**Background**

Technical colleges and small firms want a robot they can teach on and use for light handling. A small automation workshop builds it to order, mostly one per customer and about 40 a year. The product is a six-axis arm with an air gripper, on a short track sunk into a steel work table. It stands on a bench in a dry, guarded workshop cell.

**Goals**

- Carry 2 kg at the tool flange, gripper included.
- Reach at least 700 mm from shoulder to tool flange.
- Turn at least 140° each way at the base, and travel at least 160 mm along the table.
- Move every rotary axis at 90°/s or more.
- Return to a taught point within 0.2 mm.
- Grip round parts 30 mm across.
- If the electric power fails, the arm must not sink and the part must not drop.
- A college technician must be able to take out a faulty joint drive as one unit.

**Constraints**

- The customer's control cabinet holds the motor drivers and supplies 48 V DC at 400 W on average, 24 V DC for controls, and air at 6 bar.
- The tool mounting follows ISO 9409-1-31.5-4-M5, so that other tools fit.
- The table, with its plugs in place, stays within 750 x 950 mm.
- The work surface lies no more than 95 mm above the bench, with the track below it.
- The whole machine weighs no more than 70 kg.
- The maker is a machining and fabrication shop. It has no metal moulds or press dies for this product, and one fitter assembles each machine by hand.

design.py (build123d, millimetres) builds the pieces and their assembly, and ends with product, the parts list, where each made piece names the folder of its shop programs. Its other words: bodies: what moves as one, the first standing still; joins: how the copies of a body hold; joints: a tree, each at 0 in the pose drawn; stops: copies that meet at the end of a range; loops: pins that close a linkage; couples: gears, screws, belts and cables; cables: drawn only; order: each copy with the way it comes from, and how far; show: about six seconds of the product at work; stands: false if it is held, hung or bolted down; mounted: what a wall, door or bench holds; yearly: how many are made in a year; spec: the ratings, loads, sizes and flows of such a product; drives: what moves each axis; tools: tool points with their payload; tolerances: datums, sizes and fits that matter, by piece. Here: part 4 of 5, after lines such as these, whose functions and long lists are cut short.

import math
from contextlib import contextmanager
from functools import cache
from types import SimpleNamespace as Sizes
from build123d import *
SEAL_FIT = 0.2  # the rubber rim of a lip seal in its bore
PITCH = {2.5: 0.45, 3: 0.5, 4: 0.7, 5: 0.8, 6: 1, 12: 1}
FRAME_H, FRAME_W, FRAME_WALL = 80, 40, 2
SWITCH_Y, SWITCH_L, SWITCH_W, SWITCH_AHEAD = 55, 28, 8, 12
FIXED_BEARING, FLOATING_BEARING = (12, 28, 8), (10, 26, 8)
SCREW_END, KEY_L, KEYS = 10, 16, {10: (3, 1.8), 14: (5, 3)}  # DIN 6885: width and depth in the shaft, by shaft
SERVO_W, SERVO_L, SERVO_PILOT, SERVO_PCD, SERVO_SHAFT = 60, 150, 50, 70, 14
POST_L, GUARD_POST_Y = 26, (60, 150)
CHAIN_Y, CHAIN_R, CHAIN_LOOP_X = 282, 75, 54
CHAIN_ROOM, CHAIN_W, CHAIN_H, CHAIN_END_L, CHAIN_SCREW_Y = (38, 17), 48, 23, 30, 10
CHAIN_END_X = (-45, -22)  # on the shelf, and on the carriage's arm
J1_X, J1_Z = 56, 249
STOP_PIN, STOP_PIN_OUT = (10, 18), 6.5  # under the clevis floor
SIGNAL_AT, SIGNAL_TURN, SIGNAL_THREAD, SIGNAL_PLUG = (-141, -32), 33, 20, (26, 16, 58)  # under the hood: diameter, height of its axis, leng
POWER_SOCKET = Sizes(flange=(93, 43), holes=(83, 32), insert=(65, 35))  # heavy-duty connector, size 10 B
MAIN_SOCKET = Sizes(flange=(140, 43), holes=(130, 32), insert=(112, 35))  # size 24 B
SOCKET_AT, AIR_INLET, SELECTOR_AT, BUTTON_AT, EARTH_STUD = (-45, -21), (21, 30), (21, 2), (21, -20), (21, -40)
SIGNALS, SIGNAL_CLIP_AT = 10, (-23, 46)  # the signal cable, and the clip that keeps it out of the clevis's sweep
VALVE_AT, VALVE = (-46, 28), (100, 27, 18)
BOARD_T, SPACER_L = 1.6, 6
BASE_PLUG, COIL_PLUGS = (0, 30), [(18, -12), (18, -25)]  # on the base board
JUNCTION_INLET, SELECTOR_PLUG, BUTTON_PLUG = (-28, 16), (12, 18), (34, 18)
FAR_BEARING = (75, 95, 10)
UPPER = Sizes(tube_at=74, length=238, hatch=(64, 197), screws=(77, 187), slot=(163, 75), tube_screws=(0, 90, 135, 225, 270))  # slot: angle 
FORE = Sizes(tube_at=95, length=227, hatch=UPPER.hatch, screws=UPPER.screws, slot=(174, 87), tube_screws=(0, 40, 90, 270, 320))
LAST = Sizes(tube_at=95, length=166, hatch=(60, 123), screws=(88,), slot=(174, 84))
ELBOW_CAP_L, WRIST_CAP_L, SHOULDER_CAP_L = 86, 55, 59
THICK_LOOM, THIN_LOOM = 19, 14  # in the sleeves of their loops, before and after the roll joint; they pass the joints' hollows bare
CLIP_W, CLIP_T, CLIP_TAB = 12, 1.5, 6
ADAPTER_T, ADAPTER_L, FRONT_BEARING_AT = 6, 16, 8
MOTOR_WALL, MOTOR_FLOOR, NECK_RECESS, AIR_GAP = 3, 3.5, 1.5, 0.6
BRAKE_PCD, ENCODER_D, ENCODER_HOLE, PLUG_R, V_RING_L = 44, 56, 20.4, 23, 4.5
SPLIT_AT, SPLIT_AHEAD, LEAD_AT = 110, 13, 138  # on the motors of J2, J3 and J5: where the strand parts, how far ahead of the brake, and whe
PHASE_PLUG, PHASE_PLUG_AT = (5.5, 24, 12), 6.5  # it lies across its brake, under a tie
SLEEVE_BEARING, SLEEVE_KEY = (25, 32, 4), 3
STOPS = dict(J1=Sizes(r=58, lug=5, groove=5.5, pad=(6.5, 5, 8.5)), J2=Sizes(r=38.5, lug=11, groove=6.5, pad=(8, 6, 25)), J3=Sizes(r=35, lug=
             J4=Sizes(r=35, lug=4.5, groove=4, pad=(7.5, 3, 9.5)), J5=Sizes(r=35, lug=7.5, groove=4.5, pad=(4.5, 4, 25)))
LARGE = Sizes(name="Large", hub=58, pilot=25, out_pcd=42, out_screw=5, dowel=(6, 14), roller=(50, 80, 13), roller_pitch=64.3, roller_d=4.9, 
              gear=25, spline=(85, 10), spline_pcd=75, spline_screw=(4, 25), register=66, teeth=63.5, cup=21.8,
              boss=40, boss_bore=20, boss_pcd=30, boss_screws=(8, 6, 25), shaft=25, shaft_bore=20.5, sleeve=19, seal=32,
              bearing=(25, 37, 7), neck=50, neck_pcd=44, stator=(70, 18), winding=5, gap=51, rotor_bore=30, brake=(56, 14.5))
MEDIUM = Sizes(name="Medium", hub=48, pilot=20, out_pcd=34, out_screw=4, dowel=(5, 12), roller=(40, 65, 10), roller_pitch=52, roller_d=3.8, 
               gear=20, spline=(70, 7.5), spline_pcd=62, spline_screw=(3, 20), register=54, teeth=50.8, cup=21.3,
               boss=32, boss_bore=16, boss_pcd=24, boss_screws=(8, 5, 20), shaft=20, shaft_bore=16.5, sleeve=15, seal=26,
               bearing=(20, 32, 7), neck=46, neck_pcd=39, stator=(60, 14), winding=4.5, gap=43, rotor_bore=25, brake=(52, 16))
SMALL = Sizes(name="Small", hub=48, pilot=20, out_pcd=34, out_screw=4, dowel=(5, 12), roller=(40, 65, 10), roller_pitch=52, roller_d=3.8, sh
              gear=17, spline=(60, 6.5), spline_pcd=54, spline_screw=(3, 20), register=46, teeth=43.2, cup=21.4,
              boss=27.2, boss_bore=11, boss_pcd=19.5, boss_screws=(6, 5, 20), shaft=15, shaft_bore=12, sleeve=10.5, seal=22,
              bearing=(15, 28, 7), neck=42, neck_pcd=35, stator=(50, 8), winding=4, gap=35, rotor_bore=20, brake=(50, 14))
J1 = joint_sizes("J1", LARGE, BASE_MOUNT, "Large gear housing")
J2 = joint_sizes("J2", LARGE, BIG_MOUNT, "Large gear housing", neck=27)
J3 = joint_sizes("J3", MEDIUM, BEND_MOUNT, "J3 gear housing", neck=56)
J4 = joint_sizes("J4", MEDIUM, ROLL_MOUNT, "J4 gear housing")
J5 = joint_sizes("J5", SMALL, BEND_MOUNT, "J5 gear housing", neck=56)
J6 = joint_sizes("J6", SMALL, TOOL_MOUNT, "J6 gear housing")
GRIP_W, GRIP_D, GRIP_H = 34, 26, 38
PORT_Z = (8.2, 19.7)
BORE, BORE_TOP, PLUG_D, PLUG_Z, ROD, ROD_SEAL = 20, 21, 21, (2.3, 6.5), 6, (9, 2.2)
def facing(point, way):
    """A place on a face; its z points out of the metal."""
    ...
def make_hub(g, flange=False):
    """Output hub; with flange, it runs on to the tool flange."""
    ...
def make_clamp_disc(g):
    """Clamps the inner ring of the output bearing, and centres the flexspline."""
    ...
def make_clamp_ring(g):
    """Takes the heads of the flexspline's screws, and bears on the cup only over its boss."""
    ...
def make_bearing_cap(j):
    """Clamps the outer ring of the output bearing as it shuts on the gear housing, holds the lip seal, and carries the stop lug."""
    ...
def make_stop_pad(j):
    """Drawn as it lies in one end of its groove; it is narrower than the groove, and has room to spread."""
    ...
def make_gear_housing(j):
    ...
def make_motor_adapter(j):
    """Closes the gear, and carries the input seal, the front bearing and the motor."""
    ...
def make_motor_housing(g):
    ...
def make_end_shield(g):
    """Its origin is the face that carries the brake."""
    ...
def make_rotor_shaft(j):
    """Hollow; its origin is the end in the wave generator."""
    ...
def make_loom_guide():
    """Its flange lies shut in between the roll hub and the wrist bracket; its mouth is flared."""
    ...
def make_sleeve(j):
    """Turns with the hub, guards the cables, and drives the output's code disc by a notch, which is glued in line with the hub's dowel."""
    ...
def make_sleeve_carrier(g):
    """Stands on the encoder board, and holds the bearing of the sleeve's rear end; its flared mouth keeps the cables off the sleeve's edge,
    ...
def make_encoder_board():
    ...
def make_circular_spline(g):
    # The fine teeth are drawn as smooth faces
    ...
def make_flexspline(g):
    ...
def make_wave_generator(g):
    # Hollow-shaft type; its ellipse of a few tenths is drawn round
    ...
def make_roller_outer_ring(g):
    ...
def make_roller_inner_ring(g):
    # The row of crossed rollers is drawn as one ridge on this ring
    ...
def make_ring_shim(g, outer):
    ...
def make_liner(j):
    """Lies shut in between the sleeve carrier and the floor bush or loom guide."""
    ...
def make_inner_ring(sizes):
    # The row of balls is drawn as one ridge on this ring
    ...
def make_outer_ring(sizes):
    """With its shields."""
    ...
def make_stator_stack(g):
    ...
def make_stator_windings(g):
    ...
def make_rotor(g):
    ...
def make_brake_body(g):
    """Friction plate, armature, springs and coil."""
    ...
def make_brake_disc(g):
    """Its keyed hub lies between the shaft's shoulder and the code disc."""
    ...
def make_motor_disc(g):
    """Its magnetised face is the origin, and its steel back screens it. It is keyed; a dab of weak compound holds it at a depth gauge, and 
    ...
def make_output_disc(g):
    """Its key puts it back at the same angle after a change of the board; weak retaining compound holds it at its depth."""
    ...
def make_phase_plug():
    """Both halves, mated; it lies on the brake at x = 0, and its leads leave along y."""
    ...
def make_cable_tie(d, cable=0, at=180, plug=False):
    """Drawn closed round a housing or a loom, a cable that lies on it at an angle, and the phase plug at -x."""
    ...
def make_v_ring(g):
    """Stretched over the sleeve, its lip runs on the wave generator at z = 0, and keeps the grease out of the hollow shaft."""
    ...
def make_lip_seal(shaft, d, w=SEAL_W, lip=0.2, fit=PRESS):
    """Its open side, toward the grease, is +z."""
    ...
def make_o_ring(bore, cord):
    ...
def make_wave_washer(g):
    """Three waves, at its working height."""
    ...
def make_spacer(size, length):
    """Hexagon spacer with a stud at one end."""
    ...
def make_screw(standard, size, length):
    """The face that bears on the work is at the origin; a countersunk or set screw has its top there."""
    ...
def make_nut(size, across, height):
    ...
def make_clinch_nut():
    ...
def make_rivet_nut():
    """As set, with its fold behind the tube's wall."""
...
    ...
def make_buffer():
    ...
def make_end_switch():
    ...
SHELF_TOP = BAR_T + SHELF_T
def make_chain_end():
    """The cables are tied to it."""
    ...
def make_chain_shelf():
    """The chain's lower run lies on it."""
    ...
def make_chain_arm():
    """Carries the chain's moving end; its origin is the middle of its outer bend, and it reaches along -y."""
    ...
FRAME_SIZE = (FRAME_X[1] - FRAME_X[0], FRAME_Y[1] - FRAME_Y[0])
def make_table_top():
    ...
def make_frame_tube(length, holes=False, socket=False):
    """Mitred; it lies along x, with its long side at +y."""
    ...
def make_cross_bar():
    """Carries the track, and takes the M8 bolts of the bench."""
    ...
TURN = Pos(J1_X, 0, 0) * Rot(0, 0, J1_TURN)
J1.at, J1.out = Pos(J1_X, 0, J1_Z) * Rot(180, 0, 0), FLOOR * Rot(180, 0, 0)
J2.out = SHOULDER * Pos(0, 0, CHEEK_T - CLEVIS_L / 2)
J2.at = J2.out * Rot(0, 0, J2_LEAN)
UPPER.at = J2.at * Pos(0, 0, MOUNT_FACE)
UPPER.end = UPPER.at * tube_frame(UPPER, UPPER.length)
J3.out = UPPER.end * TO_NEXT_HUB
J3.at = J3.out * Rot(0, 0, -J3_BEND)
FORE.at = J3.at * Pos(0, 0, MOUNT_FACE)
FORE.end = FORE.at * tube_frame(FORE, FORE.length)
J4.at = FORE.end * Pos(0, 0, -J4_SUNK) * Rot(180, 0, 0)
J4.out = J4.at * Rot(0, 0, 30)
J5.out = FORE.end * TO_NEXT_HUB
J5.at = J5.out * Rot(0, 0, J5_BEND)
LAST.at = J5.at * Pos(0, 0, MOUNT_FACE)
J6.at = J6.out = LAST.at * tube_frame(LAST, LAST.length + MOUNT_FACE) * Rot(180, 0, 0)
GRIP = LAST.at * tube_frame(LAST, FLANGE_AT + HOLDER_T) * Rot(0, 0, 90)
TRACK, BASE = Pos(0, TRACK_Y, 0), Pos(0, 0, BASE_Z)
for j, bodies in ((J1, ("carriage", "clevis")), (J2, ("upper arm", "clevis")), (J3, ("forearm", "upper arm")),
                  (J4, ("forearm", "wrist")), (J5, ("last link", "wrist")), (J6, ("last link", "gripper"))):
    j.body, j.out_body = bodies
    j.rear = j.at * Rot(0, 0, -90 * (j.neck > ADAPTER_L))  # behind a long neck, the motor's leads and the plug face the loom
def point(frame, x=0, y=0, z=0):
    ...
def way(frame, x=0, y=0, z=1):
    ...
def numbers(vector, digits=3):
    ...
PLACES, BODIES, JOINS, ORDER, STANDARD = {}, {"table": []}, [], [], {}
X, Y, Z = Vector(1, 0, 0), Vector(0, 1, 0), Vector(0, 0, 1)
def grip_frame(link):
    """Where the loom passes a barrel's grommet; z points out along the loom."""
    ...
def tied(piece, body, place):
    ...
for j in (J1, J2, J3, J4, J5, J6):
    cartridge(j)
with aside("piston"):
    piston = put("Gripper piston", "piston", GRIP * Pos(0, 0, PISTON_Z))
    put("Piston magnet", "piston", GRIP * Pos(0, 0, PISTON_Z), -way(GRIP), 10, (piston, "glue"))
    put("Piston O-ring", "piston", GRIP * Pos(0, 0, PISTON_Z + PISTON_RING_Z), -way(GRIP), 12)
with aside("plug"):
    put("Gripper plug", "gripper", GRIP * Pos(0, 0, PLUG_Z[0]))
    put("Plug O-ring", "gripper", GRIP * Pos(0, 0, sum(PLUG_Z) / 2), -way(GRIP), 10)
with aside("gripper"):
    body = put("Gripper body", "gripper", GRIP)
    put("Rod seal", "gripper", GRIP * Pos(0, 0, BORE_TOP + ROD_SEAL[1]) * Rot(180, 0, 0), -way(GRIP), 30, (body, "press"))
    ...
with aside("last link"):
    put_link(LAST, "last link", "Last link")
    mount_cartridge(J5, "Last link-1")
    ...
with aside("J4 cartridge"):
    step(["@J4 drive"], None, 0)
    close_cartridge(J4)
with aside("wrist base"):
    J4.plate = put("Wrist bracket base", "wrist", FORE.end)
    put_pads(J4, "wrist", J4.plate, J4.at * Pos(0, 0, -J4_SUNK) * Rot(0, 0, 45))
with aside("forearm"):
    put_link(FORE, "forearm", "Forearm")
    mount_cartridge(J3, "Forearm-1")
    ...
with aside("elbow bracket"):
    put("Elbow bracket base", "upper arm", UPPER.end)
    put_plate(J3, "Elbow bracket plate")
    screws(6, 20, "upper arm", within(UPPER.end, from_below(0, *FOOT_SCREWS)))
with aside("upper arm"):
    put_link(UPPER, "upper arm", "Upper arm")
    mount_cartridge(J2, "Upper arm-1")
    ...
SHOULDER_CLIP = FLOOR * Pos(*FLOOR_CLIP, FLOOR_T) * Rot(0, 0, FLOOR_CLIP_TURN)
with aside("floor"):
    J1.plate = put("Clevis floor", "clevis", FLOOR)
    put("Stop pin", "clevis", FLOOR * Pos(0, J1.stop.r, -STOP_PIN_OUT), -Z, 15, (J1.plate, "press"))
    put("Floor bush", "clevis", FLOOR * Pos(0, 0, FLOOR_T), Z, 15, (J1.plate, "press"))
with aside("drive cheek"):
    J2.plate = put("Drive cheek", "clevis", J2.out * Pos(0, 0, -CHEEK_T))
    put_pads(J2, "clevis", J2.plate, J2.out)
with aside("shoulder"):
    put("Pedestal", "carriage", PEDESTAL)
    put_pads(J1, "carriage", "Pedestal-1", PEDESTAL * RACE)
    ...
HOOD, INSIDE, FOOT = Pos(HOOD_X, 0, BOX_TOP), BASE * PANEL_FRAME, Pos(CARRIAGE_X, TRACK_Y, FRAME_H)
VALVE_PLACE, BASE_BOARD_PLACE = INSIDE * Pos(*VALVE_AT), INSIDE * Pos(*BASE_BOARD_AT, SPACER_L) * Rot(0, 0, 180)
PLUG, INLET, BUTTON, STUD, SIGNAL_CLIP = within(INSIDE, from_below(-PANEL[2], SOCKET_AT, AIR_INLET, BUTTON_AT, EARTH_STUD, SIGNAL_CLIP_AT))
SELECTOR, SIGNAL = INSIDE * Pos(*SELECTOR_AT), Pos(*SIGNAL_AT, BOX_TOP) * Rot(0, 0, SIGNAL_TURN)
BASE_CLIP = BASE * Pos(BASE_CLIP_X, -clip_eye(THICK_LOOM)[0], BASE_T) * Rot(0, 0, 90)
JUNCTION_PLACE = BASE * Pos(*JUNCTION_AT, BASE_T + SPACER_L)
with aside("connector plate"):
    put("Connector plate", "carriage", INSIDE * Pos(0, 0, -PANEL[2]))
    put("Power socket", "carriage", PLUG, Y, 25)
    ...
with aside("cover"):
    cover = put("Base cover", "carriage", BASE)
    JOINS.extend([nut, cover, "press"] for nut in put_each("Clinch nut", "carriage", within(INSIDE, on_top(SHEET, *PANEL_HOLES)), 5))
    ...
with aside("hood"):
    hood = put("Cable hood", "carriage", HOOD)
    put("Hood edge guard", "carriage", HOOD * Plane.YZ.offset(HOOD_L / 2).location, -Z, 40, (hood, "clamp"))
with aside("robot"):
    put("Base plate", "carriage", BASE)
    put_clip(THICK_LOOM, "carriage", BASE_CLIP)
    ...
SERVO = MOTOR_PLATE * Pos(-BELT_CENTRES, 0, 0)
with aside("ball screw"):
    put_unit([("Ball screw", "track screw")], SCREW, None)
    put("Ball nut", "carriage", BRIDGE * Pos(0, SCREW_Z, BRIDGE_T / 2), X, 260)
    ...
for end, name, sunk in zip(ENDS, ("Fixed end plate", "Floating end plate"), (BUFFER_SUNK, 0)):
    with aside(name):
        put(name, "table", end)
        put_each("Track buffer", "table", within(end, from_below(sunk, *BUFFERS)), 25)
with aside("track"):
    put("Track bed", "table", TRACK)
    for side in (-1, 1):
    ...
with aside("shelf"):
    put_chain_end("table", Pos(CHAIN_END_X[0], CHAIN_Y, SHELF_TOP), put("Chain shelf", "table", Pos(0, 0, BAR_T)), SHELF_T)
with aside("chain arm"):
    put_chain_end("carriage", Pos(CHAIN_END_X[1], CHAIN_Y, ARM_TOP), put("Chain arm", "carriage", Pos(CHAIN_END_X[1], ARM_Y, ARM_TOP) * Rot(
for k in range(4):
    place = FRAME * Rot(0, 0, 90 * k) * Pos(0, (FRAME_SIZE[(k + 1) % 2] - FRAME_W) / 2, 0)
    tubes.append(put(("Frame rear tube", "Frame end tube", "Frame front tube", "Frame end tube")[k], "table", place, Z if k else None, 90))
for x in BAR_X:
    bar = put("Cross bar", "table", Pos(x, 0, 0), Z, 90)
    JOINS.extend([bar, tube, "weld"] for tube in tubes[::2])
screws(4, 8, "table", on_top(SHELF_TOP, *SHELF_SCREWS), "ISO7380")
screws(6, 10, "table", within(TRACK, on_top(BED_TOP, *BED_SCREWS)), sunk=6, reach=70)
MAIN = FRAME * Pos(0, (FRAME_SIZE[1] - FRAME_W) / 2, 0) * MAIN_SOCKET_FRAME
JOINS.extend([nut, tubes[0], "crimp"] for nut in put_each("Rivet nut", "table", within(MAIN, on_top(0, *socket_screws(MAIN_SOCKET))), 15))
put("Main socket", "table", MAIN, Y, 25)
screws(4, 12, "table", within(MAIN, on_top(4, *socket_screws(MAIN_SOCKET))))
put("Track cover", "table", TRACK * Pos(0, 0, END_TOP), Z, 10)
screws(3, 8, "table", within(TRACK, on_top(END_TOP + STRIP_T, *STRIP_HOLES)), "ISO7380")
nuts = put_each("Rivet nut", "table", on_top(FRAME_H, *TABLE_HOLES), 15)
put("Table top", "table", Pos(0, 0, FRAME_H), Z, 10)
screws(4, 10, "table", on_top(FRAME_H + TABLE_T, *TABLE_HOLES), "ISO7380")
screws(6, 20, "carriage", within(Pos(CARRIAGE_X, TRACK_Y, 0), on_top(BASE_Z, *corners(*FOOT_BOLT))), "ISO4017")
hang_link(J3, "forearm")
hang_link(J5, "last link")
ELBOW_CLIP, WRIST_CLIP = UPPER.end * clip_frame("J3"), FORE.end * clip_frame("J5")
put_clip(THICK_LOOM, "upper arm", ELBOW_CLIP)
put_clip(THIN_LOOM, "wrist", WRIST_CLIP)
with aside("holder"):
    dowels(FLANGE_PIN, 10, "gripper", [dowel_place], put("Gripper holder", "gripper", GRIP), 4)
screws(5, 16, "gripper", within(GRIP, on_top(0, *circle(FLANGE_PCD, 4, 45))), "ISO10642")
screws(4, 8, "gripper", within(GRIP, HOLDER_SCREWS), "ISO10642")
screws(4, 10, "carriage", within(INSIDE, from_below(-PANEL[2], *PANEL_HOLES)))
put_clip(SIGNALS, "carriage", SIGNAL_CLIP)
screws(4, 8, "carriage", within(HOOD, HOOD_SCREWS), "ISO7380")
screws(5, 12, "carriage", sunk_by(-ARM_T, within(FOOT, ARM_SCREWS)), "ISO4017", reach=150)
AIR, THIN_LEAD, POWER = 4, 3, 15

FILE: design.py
# The loom has no jackets or screens, which would not stand the twist in J1 and J4: it is of loose, greased, fine-stranded ETFE robot cores, none over 1.6 mm,
# and a twisted pair of 2 mm for each encoder. They lie slack in the liners, which they fill to less than a half, and flex in braided sleeves at 13 diameters or more.
STRAND = dict(J1=5, J2=5, J3=4.2, J4=4.2, J5=4.2, J6=4.2)  # the eight cores of a joint are drawn as one strand
# The ties that bundle the loom inside the base and the links are not drawn
WORLD = Pos()


def path(body, frame, *points):
    return [(body, point(frame, *p)) for p in points]


def headings(points):
    """Each point's direction, on the circle through it and its neighbours."""
    runs = [b - a for a, b in zip(points, points[1:])]
    inner = [(a.normalized() * b.length + b.normalized() * a.length).normalized() for a, b in zip(runs, runs[1:])] or [runs[0].normalized()]
    first, last = (run.normalized() * 2 * run.normalized().dot(t) - t for run, t in ((runs[0], inner[0]), (runs[-1], inner[-1])))
    return [first, *inner[:len(runs) - 1], last]


def strand(loom, start, angle, r):
    """One cable of a bundle: it keeps r from the loom's middle, at an angle from the direction start."""
    side, out = start, []
    for (body, p), t in zip(loom, headings([p for _, p in loom])):
        side = (side - t * side.dot(t)).normalized()
        out.append((body, p + (side * math.cos(math.radians(angle)) + t.cross(side) * math.sin(math.radians(angle))) * r))
    return out


def cable(d, finish, *ways):
    points = [p for part in ways for p in part]
    return {"d": d, "finish": finish, "through": [[body, numbers(p, 1), numbers(t)] for (body, p), t in zip(points, headings([p for _, p in points]))]}


def polar(r, angle, z):
    return r * math.cos(math.radians(angle)), r * math.sin(math.radians(angle)), z


def plug(j):
    return path(j.body, j.rear, (-PLUG_R, 0, j.carrier + 7.5))


def motor_radius(j):
    return j.g.stator[0] / 2 + MOTOR_WALL


def to_split(j):
    """The last stretch of a strand that comes along its motor."""
    return path(j.body, j.rear, *[polar(motor_radius(j) + STRAND[j.name] / 2, SPLIT_AT, j.brake - SPLIT_AHEAD - z) for z in (9, 0)])


def thin_lead(j):
    """Supply, bus and brake, from where the strand parts, under the plug's tie and round the board's edge."""
    r, brake = motor_radius(j), j.g.brake[0] / 2
    return path(j.body, j.rear, polar(r + 2.2, SPLIT_AT, j.brake - SPLIT_AHEAD), polar(r + 3.2, SPLIT_AT - 2, j.brake - 5.5), polar(r + 1.2, SPLIT_AT + 2, j.brake + 1),
                polar((r + 2 * brake) / 3 + 1, SPLIT_AT + 15, j.brake + 3.6), polar(brake + 1.5, LEAD_AT, j.brake + PHASE_PLUG_AT), polar(30.3, LEAD_AT + 14, j.spacers),
                polar(30, LEAD_AT + 23, j.carrier + 1.5), (-PLUG_R, 0, j.carrier + 8))


def at_phase_plug(j, end, side=-1):
    """Into the stator's end (-1) or the loom's end (1) of the phase plug, before (-1) or behind (1) its tie."""
    x, y, z = -(j.g.brake[0] + PHASE_PLUG[0]) / 2, PHASE_PLUG[1] / 2, j.brake + PHASE_PLUG_AT + 3.5 * side
    return path(j.body, j.rear, (x, end * (y + 2), z), (x, end * y, z))


def stator_leads(j):
    # The three phases are drawn as one lead
    r, z = motor_radius(j), j.stack + j.g.stator[1] + 3.3
    return path(j.body, j.rear, polar(r - 5, 175, z), polar(r, 181.5, z), polar(r + 2.8, 194, z - 1.5), polar(r + 2.5, 215, z - 6), polar(r + 2.5, 237, z + 4),
                polar(r + 2.8, 233, z + 13)) + at_phase_plug(j, -1)


def phase_leads(j):
    """The three phases, from their strand to the loom's half of the plug."""
    r = motor_radius(j)
    if j.neck > ADAPTER_L:
        return path(j.body, j.rear, polar(r + 2, SPLIT_AT + 2, j.brake - SPLIT_AHEAD), polar(r + 2, SPLIT_AT + 10, j.brake - 1.5), polar(r + 2.6, SPLIT_AT + 14, j.brake)) + at_phase_plug(j, 1)
    return plug(j) + path(j.body, j.rear, polar(21, 135, j.carrier + 15.5), polar(31, 119, j.carrier + 7.5), polar(35, 127, j.spacers + 2)) + at_phase_plug(j, 1, 1)


def brake_leads(j):
    """Out of the brake's back, and round the board's edge."""
    return path(j.body, j.rear, polar(24, 10, j.spacers + 1), polar(27.3, 22, j.spacers + 2.8), polar(29.3, 35, j.board + 0.8), polar(27.8, 48, j.carrier + 4.6), polar(PLUG_R, 60, j.carrier + 7))


def through_clip(body, place, loom, sense):
    x, z = clip_eye(loom)
    return path(body, place, *[(x, sense * y, z) for y in (-CLIP_W / 2 - 1, CLIP_W / 2 + 1)])


def through_grommet(body, link):
    return path(body, grip_frame(link), (0, 0, 7), (0, 0, -10))


def from_socket(x, y):
    return path("carriage", PLUG, (x, y, -16))


# One loose turn in the base lets the connector plate come out. From its clip the loom lies flat in the foot plate's well, and rises through J1, where it twists.
IN_BASE = (from_socket(0, 0) + path("carriage", WORLD, (-107, 50, 145), (-106, 5, 144), (-112, -36, 141), (-137, -56, 134), (-163, -40, 124), (-160, -13, 116), (-135, 0, 113), (-100, 0, 113))
           + through_clip("carriage", BASE_CLIP, THICK_LOOM, -1))
THROUGH_BASE = path("carriage", WORLD, (J1_X, 0, 104), (J1_X, 0, 108), (J1_X, 0, 120)) + path("clevis", TURN, (0, 0, 235), (0, 0, 250))
ON_FLOOR = path("clevis", TURN, (0.3, -0.5, 260), (4, -6.5, 271.5), (12, -19, 276), (28.5, -44, 272.5), (33, -61, 272), (23.5, -73, 272))
# The shoulder's loop is clipped to the clevis floor, and rolls behind the barrel, inside the circle that hood and signal cable leave free round J1.
# It is 215 long, and bends to no less than R26 in the range.
SHOULDER_LOOP = (ON_FLOOR + through_clip("clevis", SHOULDER_CLIP, THICK_LOOM, -1)
                 + path("clevis", TURN, (-30, -57.5, 271.5), (-56, -45, 271), (-72, -22, 270), (-67, 5, 270), (-42, 18.5, 270.5), (-21, 16.5, 272))
                 + path("upper arm", TURN, (3, 6, 281.5)))
INTO_UPPER = through_grommet("upper arm", UPPER) + path("upper arm", UPPER.at, polar(34.6, 118, 75), polar(34.8, 85, 75), polar(37, 52, 75), (55, 16, 75), (100, 4, 78), (160, 0, 90), (195, 0, 99))
OUT_OF_UPPER = path("upper arm", UPPER.end, (-25.5, 2, -22), (-28, 0, 5))
# The loops at elbow and wrist are clipped to their plates. They are 420 and 350 long, and at the far end of each range reach round their barrels at R36.
ELBOW_LOOP = (path("upper arm", UPPER.end, (-28.6, -7.3, 25.5)) + through_clip("upper arm", ELBOW_CLIP, THICK_LOOM, 1)
              + path("upper arm", UPPER.end, (-41, -68, 36), (-68, -83, 44), (-95, -99, 53), (-104, -128, 58), (-90, -156, 59), (-60, -164, 57), (-32, -149, 50), (-12, -127, 40))
              + path("forearm", FORE.at, (-90, -17, 46), (-76, -16, 74)))
INTO_FORE = through_grommet("forearm", FORE) + path("forearm", FORE.at, polar(34, 129, 87), polar(33.5, 90, 88), (24, 27, 90))
TO_ELBOW = THROUGH_BASE + SHOULDER_LOOP + INTO_UPPER + OUT_OF_UPPER
ARM = TO_ELBOW + ELBOW_LOOP + INTO_FORE
THROUGH_ROLL = path("forearm", FORE.at, (54, 3, 95), (70, 0, 95), (85, 0, 95), (190, 0, 95), (213, 0, 95))
WRIST_LOOP = (path("wrist", FORE.end, (-1.5, 0, -2), (-12.5, 0, 11.5), (-25, 6, 23.5)) + through_clip("wrist", WRIST_CLIP, THIN_LOOM, 1)
              + path("wrist", FORE.end, (-23, 55, 66), (-6, 80, 76), (16, 103, 79), (39, 125, 77), (61, 147, 72), (88, 161, 63), (117, 154, 57), (133, 128, 60), (126, 100, 72))
              + path("last link", LAST.at, (-79, -12, 94)))
INTO_LAST = through_grommet("last link", LAST) + path("last link", LAST.at, polar(33, 129, 85), (0, 30, 89))
HAND = THROUGH_ROLL + WRIST_LOOP + INTO_LAST
ACROSS = way(FORE.end, 0, 1, 0)
IN_PACK = dict(J2=(15, 1), J3=(75, 3), J5=(135, 2), close=(195, -1), J4=(255, -3), J6=(315, -2), open=(0, 0))  # angle in the bundle, and lane in the well


def pack(name):
    """One cable of the loom, from the power socket to the forearm, as (its way through the base, its way on from there)."""
    (angle, lane), r = IN_PACK[name], 0 if name == "open" else 4.7
    a, b, _ = polar(r, angle, 0)
    y, x = 5.1 * lane, J1_X + a
    well = path("carriage", WORLD, (-30, (b + y) / 2, 107 - a / 2), (-8, 0.9 * y, 96), (14, y, 87.5), (x - 20, (b + y) / 2, 85.6), (x - 9.5, 0.75 * b + 0.25 * y, 88.2), (x - 2.6, b, 95))
    return strand(IN_BASE[::-1], -Z, -angle, r)[::-1] + well, strand(ARM, X, angle, r)


PACK = {name: sum(pack(name), []) for name in IN_PACK}
TO_SHOULDER, TO_BRACKET = (len(PACK["J2"]) - len(ARM) + len(part) for part in (THROUGH_BASE + SHOULDER_LOOP + INTO_UPPER[:3], TO_ELBOW))
J1_STRAND = from_socket(18, 0) + path("carriage", WORLD, (-85, 52, 143), (-62, 22, 134), (-28, 9, 121), (2, 4, 103), (20, 1, 98)) + plug(J1)
AIR_FROM = [path("carriage", VALVE_PLACE, (x, y, VALVE[2] + 9), (x, y, VALVE[2] + 20), (0.8 * x, y - 12, 72), (0.5 * x + 3, y - 40, 102)) for x, y in VALVE_PORTS[:2]]
# The blue tube goes over the barrel the other way, and is 500 long.
BLUE_LOOP = (path("upper arm", UPPER.end, (-34, 12, 24), (-39, 33, 47), (-33, 63, 65))
             + path("forearm", FORE.at, (96, -28, 14), (90, -6, 41), (42, 46, 45), (-23, 74, 30), (-58, 67, 27), (-83, 42, 32), (-91, 12, 49), (-78, -12, 75)))
for piece, loop, places in ((f"Loom tie {THICK_LOOM}", ELBOW_LOOP, (6, 7)), (f"Loom tie {THIN_LOOM}", WRIST_LOOP, (5, 6, 7))):
    for k in places:
        tied(piece, loop[k][0], facing(loop[k][1], headings([p for _, p in loop])[k]))


def to_gripper(port):
    side, z = 2.2 - 4.4 * port, PORT_Z[port]
    x = GRIP_W / 2 + 7
    return (path("last link", LAST.at, (17, 21 + side, 94), (31, 4 + side, 95), (46, side, 95), (60, side, 95), (150, side, 95))
            + path("gripper", GRIP, (side, 0, -24), (side, 0.3, -16), (side, 4, -7), (side, 13, -3), (side + 1, 26, -3), (x / 2, 41, z / 2 - 1.5), (x, 26, z), (x, 12, z)))


def on_board(x, y):
    return path("carriage", BASE_BOARD_PLACE, (x, y, BOARD_T + 7), (x, y, BOARD_T + 13))


def on_junction(x, y):
    return path("carriage", JUNCTION_PLACE, (x, y, BOARD_T + 8), (x, y, BOARD_T + 14))


def branch(name):
    """The supply, bus and brake cores of a joint, from their plug on the junction board into its strand."""
    x, y = BRANCH_PLUGS[name]
    meets = J1_STRAND[2:] if name == "J1" else PACK[name][3:len(IN_BASE)]
    over = (x + 16, y - 3, 32) if name == "J1" else (0.6 * x, y - 14, 34)
    return on_junction(x, y) + path("carriage", JUNCTION_PLACE, over) + meets


def to_main(x):
    return path("table", MAIN, (x, 0, -FRAME_W - 8), (x, 0, -16))


def in_chain(lane, beyond=2):
    """From the moving end round the loop to the fixed end."""
    y, z, reach = CHAIN_Y + lane, SHELF_TOP + CHAIN_H / 2 + CHAIN_R, CHAIN_END_L / 2 + beyond
    loop = [(CHAIN_LOOP_X + CHAIN_R * math.sin(k * math.pi / 4), y, z + CHAIN_R * math.cos(k * math.pi / 4)) for k in range(5)]
    upper, lower = ([(x + s * reach, y, z + side * CHAIN_R) for s in (-side, side)] for x, side in zip(CHAIN_END_X[::-1], (1, -1)))
    return path("carriage", WORLD, *upper, *loop[:2]) + path("table", WORLD, *loop[2:], *lower)


def switch_lead(x, side):
    """Along the bed, down through its slot and out behind it."""
    lane, start = SWITCH_SLOT[0] + 2 * side, SWITCH_Y - SWITCH_L / 2
    return (path("table", TRACK, (x, start, 20), (x - 7 * side, start - 16, 19), ((x + lane) / 2, start - 24, 18), (lane + 7 * side, start - 16, 18), (lane, start + 4, 17.6),
                 (lane, SWITCH_SLOT[1], 9), (lane, SWITCH_SLOT[1] + 28, 3), (lane, 150, 3), (lane, 250, 3), (lane - 2, 296, 3.5), (-14 + 2 * side, 330 + 2 * side, 20)) + to_main(42 + 2 * side))


BLACK_CABLE, BLUE_TUBE, SLEEVING = "black rubber", "#1f6fb0 plastic", "black plastic"
CABLES = [
    cable(STRAND["J1"], BLACK_CABLE, J1_STRAND),
    cable(STRAND["J2"], BLACK_CABLE, PACK["J2"][:TO_SHOULDER], path(J2.body, J2.at, polar(39.5, 85, 92), polar(41.3, 56, 100), polar(41.3, 31, 111)), to_split(J2)),
    cable(STRAND["J3"], BLACK_CABLE, PACK["J3"][:-1], path(J3.body, J3.at, polar(36, 55, 108), polar(36, 30, 122)), to_split(J3)),
    cable(STRAND["J4"], BLACK_CABLE, PACK["J4"], path("forearm", FORE.at, (44, 15, 106), (58, 5, 116)), plug(J4)),
    cable(STRAND["J5"], BLACK_CABLE, PACK["J5"], strand(HAND, ACROSS, 0, 2.6)[:-1], path(J5.body, J5.at, polar(31, 85, 103), polar(31, 42, 115)), to_split(J5)),
    cable(STRAND["J6"], BLACK_CABLE, PACK["J6"], strand(HAND, ACROSS, 180, 2.6), path("last link", LAST.at, (20, 23, 102), (35, 9, 114)), plug(J6)),
    cable(AIR, BLACK_CABLE, AIR_FROM[1], PACK["close"][3:], strand(HAND, ACROSS, 90, 3.8), to_gripper(1)),
    cable(AIR, BLUE_TUBE, AIR_FROM[0], PACK["open"][3:TO_BRACKET], BLUE_LOOP, INTO_FORE, strand(HAND, ACROSS, 270, 3.8), to_gripper(0)),
    cable(THICK_LOOM - 0.4, SLEEVING, SHOULDER_LOOP[len(ON_FLOOR):], INTO_UPPER[:1]),
    cable(THICK_LOOM - 0.4, SLEEVING, ELBOW_LOOP, INTO_FORE[:1]),
    cable(THIN_LOOM - 0.4, SLEEVING, WRIST_LOOP[2:], INTO_LAST[:1]),
    *[cable(THIN_LEAD, BLACK_CABLE, thin_lead(j)) for j in (J2, J3, J5)],
    *[cable(2.5, BLACK_CABLE, leads(j)) for j in (J1, J2, J3, J4, J5, J6) for leads in (stator_leads, phase_leads)],
    *[cable(THIN_LEAD, BLACK_CABLE, branch(name)) for name in STRAND],
    *[cable(2, "red plastic", brake_leads(j)) for j in (J1, J2, J3, J4, J5, J6)],
    cable(SIGNALS, BLACK_CABLE, path("carriage", SIGNAL, (0, 0, -9)), path("carriage", WORLD, (-142, -25, 206), (-144, 2, 190), (-144, 38, 182), (-139, 59, 158)), on_junction(*JUNCTION_INLET)[::-1]),
    cable(4, BLACK_CABLE, on_junction(*BRANCH_PLUGS["base board"]), path("carriage", WORLD, (-58, 38, 137), (-40, 44, 139), (-18, 50, 136), (1, 58, 136)), on_board(*BASE_PLUG)[::-1]),
    cable(2.5, BLACK_CABLE, on_board(*COIL_PLUGS[0]), path("carriage", VALVE_PLACE, (88, -16, 32), (40, -20, 36), (-20, -18, 38), (-41, -4, 30), (-45, 0, VALVE[2] - 1))),
    cable(2.5, BLACK_CABLE, on_board(*COIL_PLUGS[1]), path("carriage", VALVE_PLACE, (88, -4, 32), (70, -6, 35), (50, -2, 30), (45, 0, VALVE[2] - 1))),
    cable(4, BLACK_CABLE, on_junction(*SELECTOR_PLUG), path("carriage", INSIDE, (-30, -33, 31), (-20, -22, 43), (-6, -7, 47), (7, 0, 39), (15, 1, 26), (*SELECTOR_AT, 16))),
    cable(2, "red plastic", on_junction(*BUTTON_PLUG), path("carriage", INSIDE, (-9, -32, 28), (0, -24, 31), (11, -21, 28), (BUTTON_AT[0] - 2, BUTTON_AT[1], 14))),
    cable(2.5, "#7fb028 plastic", from_socket(28, 13), path("carriage", INSIDE, (-11, -36, 20), (3, -38, 23), (16, -40, 17), (*EARTH_STUD, 6))),
    cable(AIR, BLUE_TUBE, path("carriage", INLET, (0, 0, -14), (0, 0, -34)), path("carriage", VALVE_PLACE, (56, 0, 50), (30, -3, 58), (6, -4, 50), *[(*VALVE_PORTS[2], VALVE[2] + z) for z in (18, 9)])),
    cable(POWER, BLACK_CABLE, path("carriage", PLUG, (0, 0, 82), (-1, 0, 108)), path("carriage", WORLD, (-104, 250, 157), (-80, 284, 167)), in_chain(10.5),
          path("table", WORLD, (-100, 311, 24), (-115, 350, 33)), to_main(-22)),
    cable(SIGNALS, BLACK_CABLE, path("carriage", SIGNAL, (SIGNAL_PLUG[2], 0, SIGNAL_PLUG[1])),
          path("carriage", WORLD, (-78, 11, 256), (-68, 31, 263), (-66, 60, 267), (-70, 89, 254), (-72.4, 101.6, 231)), through_clip("carriage", SIGNAL_CLIP, SIGNALS, 1),
          path("carriage", WORLD, (-68, 114, 180), (-63, 144, 170), (-70, 195, 171), (-75, 240, 171), (-64, 268, 171)), in_chain(-3.5),
          path("table", WORLD, (-110, 300, 23), (-129, 346, 32)), to_main(-37)),
    cable(AIR, BLUE_TUBE, path("carriage", INLET, (0, 0, 10), (-2, 0, 54)), path("carriage", WORLD, (-56, 200, 187), (-65, 240, 176), (-57, 261, 171)), in_chain(-13),
          path("table", WORLD, (-116, 293, 22), (-138, 344, 31)), to_main(-48)),
    *[cable(10, SLEEVING, in_chain(side * CHAIN_W / 2, 0)[1:-1]) for side in (-1, 1)],  # the two bands of the chain's links
    cable(8, BLACK_CABLE, path("table", SERVO, (-SERVO_W / 2 - 14, 0, 30 - SERVO_L)), path("table", WORLD, (-88, 300, 46), (-78, 350, 44)), to_main(16)),
    *[cable(3, BLACK_CABLE, switch_lead(x, side)) for x, side in zip(SWITCH_X, (-1, 1))],
]


def copies(piece, shape):
    return [place * shape for place in PLACES[piece]]


if __name__ == "__main__":
    assembly = Compound(children=[
        *copies("Large hub", make_hub(LARGE)),  # Large hub
        *copies("Large crossed roller inner ring", make_roller_inner_ring(LARGE)),  # Large crossed roller inner ring
        *copies("Large crossed roller outer ring", make_roller_outer_ring(LARGE)),  # Large crossed roller outer ring
        *copies("Large inner shim", make_ring_shim(LARGE, outer=False)),  # Large inner shim
        *copies("Large outer shim", make_ring_shim(LARGE, outer=True)),  # Large outer shim
        *copies("Large clamp disc", make_clamp_disc(LARGE)),  # Large clamp disc
        *copies("Large flexspline", make_flexspline(LARGE)),  # Large flexspline
        *copies("Large clamp ring", make_clamp_ring(LARGE)),  # Large clamp ring
        *copies("J1 sleeve", make_sleeve(J1)),  # J1 sleeve
        *copies("J1 liner", make_liner(J1)),  # J1 liner
        *copies("Large V-ring", make_v_ring(LARGE)),  # Large V-ring
        *copies("J1 rotor shaft", make_rotor_shaft(J1)),  # J1 rotor shaft
        *copies("Large motor rotor", make_rotor(LARGE)),  # Large motor rotor
        *copies("Bearing 6805 inner ring", make_inner_ring(LARGE.bearing)),  # Bearing 6805 inner ring
        *copies("Bearing 6805 outer ring", make_outer_ring(LARGE.bearing)),  # Bearing 6805 outer ring
        *copies("J1 motor adapter", make_motor_adapter(J1)),  # J1 motor adapter
        *copies("Large input seal", make_lip_seal(LARGE.shaft, LARGE.seal)),  # Large input seal
        *copies("Large gear O-ring", make_o_ring(LARGE.register, 1)),  # Large gear O-ring
        *copies("Large gear housing", make_gear_housing(J1)),  # Large gear housing
        *copies("Large circular spline", make_circular_spline(LARGE)),  # Large circular spline
        *copies("Large motor housing", make_motor_housing(LARGE)),  # Large motor housing
        *copies("Large motor stator", make_stator_stack(LARGE)),  # Large motor stator
        *copies("Large motor windings", make_stator_windings(LARGE)),  # Large motor windings
        *copies("Large wave washer", make_wave_washer(LARGE)),  # Large wave washer
        *copies("Large end shield", make_end_shield(LARGE)),  # Large end shield
        *copies("Large brake body", make_brake_body(LARGE)),  # Large brake body
        *copies("Large brake disc", make_brake_disc(LARGE)),  # Large brake disc
        *copies("Large plug tie", make_cable_tie(LARGE.brake[0], THIN_LEAD, LEAD_AT, plug=True)),  # Large plug tie
        *copies("Phase plug", make_phase_plug()),  # Phase plug
        *copies("Large motor code disc", make_motor_disc(LARGE)),  # Large motor code disc
        *copies("Large wave generator", make_wave_generator(LARGE)),  # Large wave generator
        *copies("Board spacer", make_spacer(3, SPACER_L)),  # Board spacer
        *copies("Encoder board", make_encoder_board()),  # Encoder board
        *copies("Bearing 6705 inner ring", make_inner_ring(SLEEVE_BEARING)),  # Bearing 6705 inner ring
        *copies("Bearing 6705 outer ring", make_outer_ring(SLEEVE_BEARING)),  # Bearing 6705 outer ring
        *copies("Large output code disc", make_output_disc(LARGE)),  # Large output code disc
        *copies("Large sleeve carrier", make_sleeve_carrier(LARGE)),  # Large sleeve carrier
        *copies("Base bearing cap", make_bearing_cap(J1)),  # Base bearing cap
        *copies("Large bearing cap", make_bearing_cap(J2)),  # Large bearing cap
        *copies("Large output seal", make_lip_seal(LARGE.hub, LARGE.hub + 8, fit=SEAL_FIT)),  # Large output seal
        *copies("J2 sleeve", make_sleeve(J2)),  # J2 sleeve
        *copies("J2 rotor shaft", make_rotor_shaft(J2)),  # J2 rotor shaft
        *copies("J2 motor adapter", make_motor_adapter(J2)),  # J2 motor adapter
        *copies("Medium hub", make_hub(MEDIUM)),  # Medium hub
        *copies("Medium crossed roller inner ring", make_roller_inner_ring(MEDIUM)),  # Medium crossed roller inner ring
        *copies("Medium crossed roller outer ring", make_roller_outer_ring(MEDIUM)),  # Medium crossed roller outer ring
        *copies("Medium inner shim", make_ring_shim(MEDIUM, outer=False)),  # Medium inner shim
        *copies("Medium outer shim", make_ring_shim(MEDIUM, outer=True)),  # Medium outer shim
        *copies("Medium clamp disc", make_clamp_disc(MEDIUM)),  # Medium clamp disc
        *copies("Medium flexspline", make_flexspline(MEDIUM)),  # Medium flexspline
        *copies("Medium clamp ring", make_clamp_ring(MEDIUM)),  # Medium clamp ring
        *copies("J3 sleeve", make_sleeve(J3)),  # J3 sleeve

        *copies("Medium V-ring", make_v_ring(MEDIUM)),  # Medium V-ring
        *copies("J3 rotor shaft", make_rotor_shaft(J3)),  # J3 rotor shaft
        *copies("Medium motor rotor", make_rotor(MEDIUM)),  # Medium motor rotor
        *copies("Bearing 6804 inner ring", make_inner_ring(MEDIUM.bearing)),  # Bearing 6804 inner ring
        *copies("Bearing 6804 outer ring", make_outer_ring(MEDIUM.bearing)),  # Bearing 6804 outer ring
        *copies("J3 motor adapter", make_motor_adapter(J3)),  # J3 motor adapter
        *copies("Medium input seal", make_lip_seal(MEDIUM.shaft, MEDIUM.seal)),  # Medium input seal
        *copies("Medium gear O-ring", make_o_ring(MEDIUM.register, 1)),  # Medium gear O-ring
        *copies("J3 gear housing", make_gear_housing(J3)),  # J3 gear housing
        *copies("Medium circular spline", make_circular_spline(MEDIUM)),  # Medium circular spline
        *copies("Medium motor housing", make_motor_housing(MEDIUM)),  # Medium motor housing
        *copies("Medium motor stator", make_stator_stack(MEDIUM)),  # Medium motor stator
        *copies("Medium motor windings", make_stator_windings(MEDIUM)),  # Medium motor windings
        *copies("Medium wave washer", make_wave_washer(MEDIUM)),  # Medium wave washer
        *copies("Medium end shield", make_end_shield(MEDIUM)),  # Medium end shield
        *copies("Medium brake body", make_brake_body(MEDIUM)),  # Medium brake body
        *copies("Medium brake disc", make_brake_disc(MEDIUM)),  # Medium brake disc
        *copies("Medium plug tie", make_cable_tie(MEDIUM.brake[0], THIN_LEAD, LEAD_AT, plug=True)),  # Medium plug tie
        *copies("Medium motor code disc", make_motor_disc(MEDIUM)),  # Medium motor code disc
        *copies("Medium wave generator", make_wave_generator(MEDIUM)),  # Medium wave generator
        *copies("Medium output code disc", make_output_disc(MEDIUM)),  # Medium output code disc
        *copies("Medium sleeve carrier", make_sleeve_carrier(MEDIUM)),  # Medium sleeve carrier
        *copies("Bend bearing cap", make_bearing_cap(J3)),  # Bend bearing cap
        *copies("Medium output seal", make_lip_seal(MEDIUM.hub, MEDIUM.hub + 8, fit=SEAL_FIT)),  # Medium output seal
        *copies("J4 sleeve", make_sleeve(J4)),  # J4 sleeve
        *copies("J4 liner", make_liner(J4)),  # J4 liner
        *copies("J4 rotor shaft", make_rotor_shaft(J4)),  # J4 rotor shaft
        *copies("J4 motor adapter", make_motor_adapter(J4)),  # J4 motor adapter
        *copies("J4 gear housing", make_gear_housing(J4)),  # J4 gear housing
        *copies("Roll bearing cap", make_bearing_cap(J4)),  # Roll bearing cap
        *copies("Small hub", make_hub(SMALL)),  # Small hub
        *copies("Small clamp disc", make_clamp_disc(SMALL)),  # Small clamp disc
        *copies("Small flexspline", make_flexspline(SMALL)),  # Small flexspline
        *copies("Small clamp ring", make_clamp_ring(SMALL)),  # Small clamp ring
        *copies("J5 sleeve", make_sleeve(J5)),  # J5 sleeve
        *copies("Small V-ring", make_v_ring(SMALL)),  # Small V-ring
        *copies("J5 rotor shaft", make_rotor_shaft(J5)),  # J5 rotor shaft
        *copies("Small motor rotor", make_rotor(SMALL)),  # Small motor rotor
        *copies("Bearing 6902 inner ring", make_inner_ring(SMALL.bearing)),  # Bearing 6902 inner ring
        *copies("Bearing 6902 outer ring", make_outer_ring(SMALL.bearing)),  # Bearing 6902 outer ring
        *copies("J5 motor adapter", make_motor_adapter(J5)),  # J5 motor adapter
        *copies("Small input seal", make_lip_seal(SMALL.shaft, SMALL.seal)),  # Small input seal
        *copies("Small gear O-ring", make_o_ring(SMALL.register, 1)),  # Small gear O-ring
        *copies("J5 gear housing", make_gear_housing(J5)),  # J5 gear housing
        *copies("Small circular spline", make_circular_spline(SMALL)),  # Small circular spline
        *copies("Small motor housing", make_motor_housing(SMALL)),  # Small motor housing
        *copies("Small motor stator", make_stator_stack(SMALL)),  # Small motor stator
        *copies("Small motor windings", make_stator_windings(SMALL)),  # Small motor windings
        *copies("Small wave washer", make_wave_washer(SMALL)),  # Small wave washer
        *copies("Small end shield", make_end_shield(SMALL)),  # Small end shield
        *copies("Small brake body", make_brake_body(SMALL)),  # Small brake body
        *copies("Small brake disc", make_brake_disc(SMALL)),  # Small brake disc
        *copies("Small plug tie", make_cable_tie(SMALL.brake[0], THIN_LEAD, LEAD_AT, plug=True)),  # Small plug tie
        *copies("Small motor code disc", make_motor_disc(SMALL)),  # Small motor code disc
        *copies("Small wave generator", make_wave_generator(SMALL)),  # Small wave generator
        *copies("Small output code disc", make_output_disc(SMALL)),  # Small output code disc
        *copies("Small sleeve carrier", make_sleeve_carrier(SMALL)),  # Small sleeve carrier
        *copies("Tool flange", make_hub(SMALL, flange=True)),  # Tool flange
        *copies("J6 sleeve", make_sleeve(J6)),  # J6 sleeve
        *copies("J6 rotor shaft", make_rotor_shaft(J6)),  # J6 rotor shaft
        *copies("J6 motor adapter", make_motor_adapter(J6)),  # J6 motor adapter
        *copies("J6 gear housing", make_gear_housing(J6)),  # J6 gear housing
        *copies("Tool bearing cap", make_bearing_cap(J6)),  # Tool bearing cap
        *copies("Gripper piston", make_piston()),  # Gripper piston
        *copies("Piston magnet", make_piston_magnet()),  # Piston magnet
        *copies("Piston O-ring", make_o_ring(17.3, 1.5)),  # Piston O-ring
        *copies("Gripper plug", make_gripper_plug()),  # Gripper plug
        *copies("Plug O-ring", make_o_ring(18.3, 1.5)),  # Plug O-ring
        *copies("Gripper body", make_gripper_body()),  # Gripper body
        *copies("Rod seal", make_lip_seal(ROD, *ROD_SEAL, lip=0.5)),  # Rod seal
        *copies("Plug circlip", make_circlip()),  # Plug circlip
        *copies("Gripper lever", make_lever()),  # Gripper lever
        *copies("Gripper jaw", make_jaw()),  # Gripper jaw
        *copies("Gripper gib", make_gib()),  # Gripper gib
        *copies("Gripper finger", make_finger()),  # Gripper finger
        *copies("Finger pad", make_finger_pad()),  # Finger pad
        *copies("Air elbow", make_air_elbow()),  # Air elbow
        *copies("Last link", make_link(LAST)),  # Last link
        *copies("Slot grommet 14", make_slot_grommet(THIN_LOOM)),  # Slot grommet 14
        *copies("Slot grommet 19", make_slot_grommet(THICK_LOOM)),  # Slot grommet 19
        *copies("Wrist cap", make_motor_cap(WRIST_CAP_L)),  # Wrist cap
        *copies("Nose", make_nose()),  # Nose
        *copies("Short hatch", make_hatch(LAST)),  # Short hatch
        *copies("Forearm", make_link(FORE)),  # Forearm
        *copies("Elbow cap", make_motor_cap(ELBOW_CAP_L)),  # Elbow cap
        *copies("Long hatch", make_hatch(UPPER)),  # Long hatch
        *copies("Loom guide", make_loom_guide()),  # Loom guide
        *copies("Wrist bracket base", make_bracket_base(wrist=True)),  # Wrist bracket base
        *copies("Wrist bracket plate", make_bracket_plate(J5)),  # Wrist bracket plate
        *copies("Upper arm", make_link(UPPER)),  # Upper arm
        *copies("Bearing 6815 inner ring", make_inner_ring(FAR_BEARING)),  # Bearing 6815 inner ring
        *copies("Bearing 6815 outer ring", make_outer_ring(FAR_BEARING)),  # Bearing 6815 outer ring
        *copies("Elbow bracket base", make_bracket_base(wrist=False)),  # Elbow bracket base
        *copies("Elbow bracket plate", make_bracket_plate(J3)),  # Elbow bracket plate
        *copies("J1 stop pad", make_stop_pad(J1)),  # J1 stop pad
        *copies("J2 stop pad", make_stop_pad(J2)),  # J2 stop pad
        *copies("J3 stop pad", make_stop_pad(J3)),  # J3 stop pad
        *copies("J4 stop pad", make_stop_pad(J4)),  # J4 stop pad
        *copies("J5 stop pad", make_stop_pad(J5)),  # J5 stop pad
        *copies("Motor cable tie", make_cable_tie(2 * motor_radius(J2), STRAND["J2"], SPLIT_AT)),  # Motor cable tie
        *copies("Loom tie 19", make_cable_tie(THICK_LOOM - 0.4)),  # Loom tie 19
        *copies("Loom tie 14", make_cable_tie(THIN_LOOM - 0.4)),  # Loom tie 14
        *copies("Pedestal", make_pedestal()),  # Pedestal
        *copies("Collar", make_collar()),  # Collar
        *copies("Clevis floor", make_clevis_floor()),  # Clevis floor
        *copies("Stop pin", make_dowel(*STOP_PIN)),  # Stop pin
        *copies("Floor bush", make_floor_bush()),  # Floor bush
        *copies("Drive cheek", make_cheek(near=True)),  # Drive cheek
        *copies("Bearing cheek", make_cheek(near=False)),  # Bearing cheek
        *copies("Shoulder cap", make_shoulder_cap()),  # Shoulder cap
        *copies("Connector plate", make_connector_plate()),  # Connector plate
        *copies("Power socket", make_socket(POWER_SOCKET)),  # Power socket
        *copies("Brake selector", make_brake_selector()),  # Brake selector
        *copies("Brake release button", make_release_button()),  # Brake release button
        *copies("Air inlet", make_air_inlet()),  # Air inlet
        *copies("Earth nut", make_nut(5, 8, 4.7)),  # Earth nut
        *copies("Gripper valve", make_valve()),  # Gripper valve
        *copies("Base board", make_base_board()),  # Base board
        *copies("Junction board", make_junction_board()),  # Junction board
        *copies("Long spacer", make_spacer(4, POST_L)),  # Long spacer
        *copies("Loom clip 19", make_loom_clip(THICK_LOOM)),  # Loom clip 19
        *copies("Base cover", make_base_cover()),  # Base cover
        *copies("Clinch nut", make_clinch_nut()),  # Clinch nut
        *copies("Signal socket", make_signal_socket()),  # Signal socket
        *copies("Signal socket nut", make_nut(SIGNAL_THREAD, 24, 5)),  # Signal socket nut
        *copies("Hood block", make_hood_block()),  # Hood block
        *copies("Cable hood", make_hood()),  # Cable hood
        *copies("Hood edge guard", make_edge_guard()),  # Hood edge guard
        *copies("Base plate", make_base_plate()),  # Base plate
        *copies("Foot plate", make_foot_plate()),  # Foot plate
        *copies("Ball screw", make_ball_screw()),  # Ball screw
        *copies("Ball nut", make_ball_nut()),  # Ball nut
        *copies("Nut bridge", make_nut_bridge()),  # Nut bridge
        *copies("Bearing 6000 inner ring", make_inner_ring(FLOATING_BEARING)),  # Bearing 6000 inner ring
        *copies("Bearing 6000 outer ring", make_outer_ring(FLOATING_BEARING)),  # Bearing 6000 outer ring
        *copies("Fixed end plate", make_end_plate(fixed=True)),  # Fixed end plate
        *copies("Track buffer", make_buffer()),  # Track buffer
        *copies("Floating end plate", make_end_plate(fixed=False)),  # Floating end plate
        *copies("Track bed", make_bed()),  # Track bed
        *copies("Profile rail", make_rail()),  # Profile rail
        *copies("Rail block", make_rail_block()),  # Rail block
        *copies("End switch", make_end_switch()),  # End switch
        *copies("Carriage side", make_carriage_side()),  # Carriage side
        *copies("Bearing 7001 inner ring", make_inner_ring(FIXED_BEARING)),  # Bearing 7001 inner ring
        *copies("Bearing 7001 outer ring", make_outer_ring(FIXED_BEARING)),  # Bearing 7001 outer ring
        *copies("Bearing shim", make_shim()),  # Bearing shim
        *copies("Screw lock nut", make_nut(12, 17, LOCK_NUT_H)),  # Screw lock nut
        *copies("Motor plate", make_motor_plate()),  # Motor plate
        *copies("Nut bar", make_nut_bar()),  # Nut bar
        *copies("Track servo case", make_servo_case()),  # Track servo case
        *copies("Track servo shaft", make_servo_shaft()),  # Track servo shaft
        *copies("Screw pulley key", make_key(SCREW_END)),  # Screw pulley key
        *copies("Screw pulley", make_pulley(SCREW_END)),  # Screw pulley
        *copies("Motor pulley key", make_key(SERVO_SHAFT)),  # Motor pulley key
        *copies("Motor pulley", make_pulley(SERVO_SHAFT)),  # Motor pulley
        *copies("Timing belt", make_belt()),  # Timing belt
        *copies("Belt guard", make_belt_guard()),  # Belt guard
        *copies("Track wall", make_track_wall()),  # Track wall
        *copies("Frame rear tube", make_frame_tube(FRAME_SIZE[0], holes=True, socket=True)),  # Frame rear tube
        *copies("Frame front tube", make_frame_tube(FRAME_SIZE[0], holes=True)),  # Frame front tube
        *copies("Frame end tube", make_frame_tube(FRAME_SIZE[1])),  # Frame end tube
        *copies("Cross bar", make_cross_bar()),  # Cross bar
        *copies("Main socket", make_socket(MAIN_SOCKET)),  # Main socket
        *copies("Chain shelf", make_chain_shelf()),  # Chain shelf
        *copies("Chain arm", make_chain_arm()),  # Chain arm
        *copies("Chain end", make_chain_end()),  # Chain end
        *copies("Track cover", make_track_cover()),  # Track cover
        *copies("Rivet nut", make_rivet_nut()),  # Rivet nut
        *copies("Table top", make_table_top()),  # Table top
        *copies("Loom clip 10", make_loom_clip(SIGNALS)),  # Loom clip 10
        *copies("Loom clip 14", make_loom_clip(THIN_LOOM)),  # Loom clip 14
        *copies("Gripper holder", make_gripper_holder()),  # Gripper holder
        *copies("Button screw M3x8, thread lock", make_screw("ISO7380", 3, 8)),  # Button screw M3x8, thread lock
        *copies("Button screw M4x10, thread lock", make_screw("ISO7380", 4, 10)),  # Button screw M4x10, thread lock
        *copies("Button screw M4x8, thread lock", make_screw("ISO7380", 4, 8)),  # Button screw M4x8, thread lock
        *copies("Cap screw M2.5x14, thread lock", make_screw("ISO4762", 2.5, 14)),  # Cap screw M2.5x14, thread lock
        *copies("Cap screw M3x10, thread lock", make_screw("ISO4762", 3, 10)),  # Cap screw M3x10, thread lock
        *copies("Cap screw M3x12, thread lock", make_screw("ISO4762", 3, 12)),  # Cap screw M3x12, thread lock
        *copies("Cap screw M3x16, thread lock", make_screw("ISO4762", 3, 16)),  # Cap screw M3x16, thread lock
        *copies("Cap screw M3x20, thread lock", make_screw("ISO4762", 3, 20)),  # Cap screw M3x20, thread lock
        *copies("Cap screw M3x22, thread lock", make_screw("ISO4762", 3, 22)),  # Cap screw M3x22, thread lock
        *copies("Cap screw M3x6, thread lock", make_screw("ISO4762", 3, 6)),  # Cap screw M3x6, thread lock
        *copies("Cap screw M4x10, thread lock", make_screw("ISO4762", 4, 10)),  # Cap screw M4x10, thread lock
        *copies("Cap screw M4x12, thread lock", make_screw("ISO4762", 4, 12)),  # Cap screw M4x12, thread lock
        *copies("Cap screw M4x16, thread lock", make_screw("ISO4762", 4, 16)),  # Cap screw M4x16, thread lock
        *copies("Cap screw M4x25, thread lock", make_screw("ISO4762", 4, 25)),  # Cap screw M4x25, thread lock
        *copies("Cap screw M4x6, thread lock", make_screw("ISO4762", 4, 6)),  # Cap screw M4x6, thread lock
        *copies("Cap screw M4x8, thread lock", make_screw("ISO4762", 4, 8)),  # Cap screw M4x8, thread lock
        *copies("Cap screw M5x10, thread lock", make_screw("ISO4762", 5, 10)),  # Cap screw M5x10, thread lock
        *copies("Cap screw M5x16, thread lock", make_screw("ISO4762", 5, 16)),  # Cap screw M5x16, thread lock
        *copies("Cap screw M5x20, thread lock", make_screw("ISO4762", 5, 20)),  # Cap screw M5x20, thread lock
        *copies("Cap screw M5x25, thread lock", make_screw("ISO4762", 5, 25)),  # Cap screw M5x25, thread lock
        *copies("Cap screw M6x10, thread lock", make_screw("ISO4762", 6, 10)),  # Cap screw M6x10, thread lock
        *copies("Cap screw M6x16, thread lock", make_screw("ISO4762", 6, 16)),  # Cap screw M6x16, thread lock
        *copies("Cap screw M6x20, thread lock", make_screw("ISO4762", 6, 20)),  # Cap screw M6x20, thread lock
        *copies("Cap screw M6x25, thread lock", make_screw("ISO4762", 6, 25)),  # Cap screw M6x25, thread lock
        *copies("Countersunk screw M3x10, thread lock", make_screw("ISO10642", 3, 10)),  # Countersunk screw M3x10, thread lock
        *copies("Countersunk screw M3x16, thread lock", make_screw("ISO10642", 3, 16)),  # Countersunk screw M3x16, thread lock
        *copies("Countersunk screw M3x8, thread lock", make_screw("ISO10642", 3, 8)),  # Countersunk screw M3x8, thread lock
        *copies("Countersunk screw M4x10, thread lock", make_screw("ISO10642", 4, 10)),  # Countersunk screw M4x10, thread lock
        *copies("Countersunk screw M4x8, thread lock", make_screw("ISO10642", 4, 8)),  # Countersunk screw M4x8, thread lock
        *copies("Countersunk screw M5x10, thread lock", make_screw("ISO10642", 5, 10)),  # Countersunk screw M5x10, thread lock
        *copies("Countersunk screw M5x12, thread lock", make_screw("ISO10642", 5, 12)),  # Countersunk screw M5x12, thread lock
        *copies("Countersunk screw M5x16, thread lock", make_screw("ISO10642", 5, 16)),  # Countersunk screw M5x16, thread lock
        *copies("Dowel 2.5x8", make_dowel(2.5, 8)),  # Dowel 2.5x8
        *copies("Dowel 3x12", make_dowel(3, 12)),  # Dowel 3x12
        *copies("Dowel 3x24", make_dowel(3, 24)),  # Dowel 3x24
        *copies("Dowel 5x10", make_dowel(5, 10)),  # Dowel 5x10
        *copies("Dowel 5x12", make_dowel(5, 12)),  # Dowel 5x12
        *copies("Dowel 5x16", make_dowel(5, 16)),  # Dowel 5x16
        *copies("Dowel 6x14", make_dowel(6, 14)),  # Dowel 6x14
        *copies("Dowel 6x20", make_dowel(6, 20)),  # Dowel 6x20
        *copies("Hexagon bolt M5x12, thread lock", make_screw("ISO4017", 5, 12)),  # Hexagon bolt M5x12, thread lock
        *copies("Hexagon bolt M6x20, thread lock", make_screw("ISO4017", 6, 20)),  # Hexagon bolt M6x20, thread lock
        *copies("Set screw M4x6, thread lock", make_screw("ISO4026", 4, 6)),  # Set screw M4x6, thread lock
    ])

# ---------------------------------------------------------------- product

AL, AL_7075, AL_SHEET, CAST = "aluminium 6061-T6", "aluminium 7075-T6", "aluminium 5052-H32", "aluminium A356"
C45, ALLOY, MILD, STEEL_SHEET, STAINLESS = "steel C45", "alloy steel 42CrMo4", "mild steel S235", "steel DC01", "stainless steel 304"
YELLOW, DARK, BLACK, BLACKENED, BARE, BRIGHT = "#f7ae00 paint", "#1e2233 paint", "#1d1d1f anodised", "blackened steel", "aluminium", "bright steel"
ACETAL = ("acetal (POM)", "black plastic")
MADE = {
    "Large hub": (C45, BRIGHT), "Large clamp disc": (C45, BRIGHT), "J1 sleeve": (STAINLESS, BRIGHT), "J1 rotor shaft": (C45, BRIGHT),
    "J1 motor adapter": (AL, BARE), "Large gear housing": (AL_7075, BLACK), "Large motor housing": (AL, BARE), "Large end shield": (AL, BARE),
    "Encoder board": ("FR4", "green"), "Large bearing cap": (AL_7075, BLACK), "J2 sleeve": (STAINLESS, BRIGHT), "J2 rotor shaft": (C45, BRIGHT),
    "J2 motor adapter": (AL, BARE), "Medium hub": (C45, BRIGHT), "Medium clamp disc": (C45, BRIGHT), "J3 sleeve": (STAINLESS, BRIGHT),
    "J3 rotor shaft": (C45, BRIGHT), "J3 motor adapter": (AL, BARE), "J3 gear housing": (AL_7075, BLACK), "Medium motor housing": (AL, BARE),
    "Medium end shield": (AL, BARE), "Bend bearing cap": (AL_7075, BLACK), "J4 sleeve": (STAINLESS, BRIGHT), "J4 rotor shaft": (C45, BRIGHT),
    "J4 motor adapter": (AL, BARE), "J4 gear housing": (AL_7075, BLACK), "Roll bearing cap": (AL_7075, BLACK), "Small hub": (C45, BRIGHT),
    "Small clamp disc": (C45, BRIGHT), "J5 sleeve": (STAINLESS, BRIGHT), "J5 rotor shaft": (C45, BRIGHT), "J5 motor adapter": (AL, BARE),
    "J5 gear housing": (AL_7075, BLACK), "Small motor housing": (AL, BARE), "Small end shield": (AL, BARE), "Tool flange": (C45, BLACKENED),
    "J6 sleeve": (STAINLESS, BRIGHT), "J6 rotor shaft": (C45, BRIGHT), "J6 motor adapter": (AL, BARE), "J6 gear housing": (AL_7075, BLACK),
    "Tool bearing cap": (AL, BLACK), "Gripper piston": ("stainless steel 303", BRIGHT), "Gripper plug": (AL, BARE), "Gripper body": (AL, BARE),
    "Gripper lever": (ALLOY, BRIGHT), "Gripper jaw": (ALLOY, BRIGHT), "Gripper gib": (ALLOY, BRIGHT), "Gripper finger": (C45, BLACKENED),
    "Last link": (CAST, YELLOW), "Wrist cap": (AL, BLACK), "Nose": (AL, BLACK), "Short hatch": (AL_SHEET, YELLOW), "Forearm": (CAST, YELLOW),
    "Elbow cap": (AL, BLACK), "Long hatch": (AL_SHEET, YELLOW), "Loom guide": ACETAL, "Wrist bracket base": (AL, BLACK),
    "Wrist bracket plate": (AL, BLACK), "Upper arm": (CAST, YELLOW), "Elbow bracket base": (AL, BLACK), "Elbow bracket plate": (AL, BLACK),
    "Pedestal": (AL, BARE), "Collar": (AL, YELLOW), "Clevis floor": (MILD, YELLOW), "Drive cheek": (AL, YELLOW), "Bearing cheek": (AL, YELLOW),
    "Shoulder cap": (AL, BLACK), "Connector plate": (AL, BARE), "Base board": ("FR4", "green"), "Base cover": (STEEL_SHEET, YELLOW),
    "Hood block": (AL, BARE), "Cable hood": (STEEL_SHEET, YELLOW), "Base plate": (AL, BARE), "Foot plate": (AL, YELLOW), "Nut bridge": (AL, BARE),
    "Fixed end plate": (AL, BLACK), "Floating end plate": (AL, BLACK), "Track bed": (AL, BLACK), "Carriage side": (AL, YELLOW),
    "Motor plate": (AL, BLACK), "Belt guard": (STEEL_SHEET, "black paint"), "Track wall": (STEEL_SHEET, YELLOW), "Frame front tube": (MILD, DARK),
    "Frame end tube": (MILD, DARK), "Cross bar": (MILD, DARK), "Track cover": (STAINLESS, "stainless steel"),
    "Table top": (STAINLESS, "stainless steel"), "Gripper holder": (AL, BLACK), "Frame rear tube": (MILD, DARK), "Chain shelf": (MILD, DARK),
    "Chain arm": (MILD, "black paint"), "Floor bush": ACETAL, "Large sleeve carrier": ACETAL, "Medium sleeve carrier": ACETAL, "Small sleeve carrier": ACETAL,
    "Base bearing cap": (AL_7075, BLACK), "Large clamp ring": (C45, BRIGHT), "Medium clamp ring": (C45, BRIGHT), "Small clamp ring": (C45, BRIGHT),
    "Junction board": ("FR4", "green"), "Nut bar": (MILD, BLACKENED), **{f"{name} stop pad": ("aluminium 1050-H14", BARE) for name in STOPS},
}


def bought(name, material, finish, grams=None, **more):
    return {"bought": name, "material": material, "finish": finish, **({"grams": grams} if grams else {}), **more}


def threads(size, depth, places, male=False, pitch=None):
    return [{"male": male, "d": size, "pitch": pitch or PITCH[size], "from": numbers(p.position), "to": numbers(point(p, z=-depth))} for p in places]
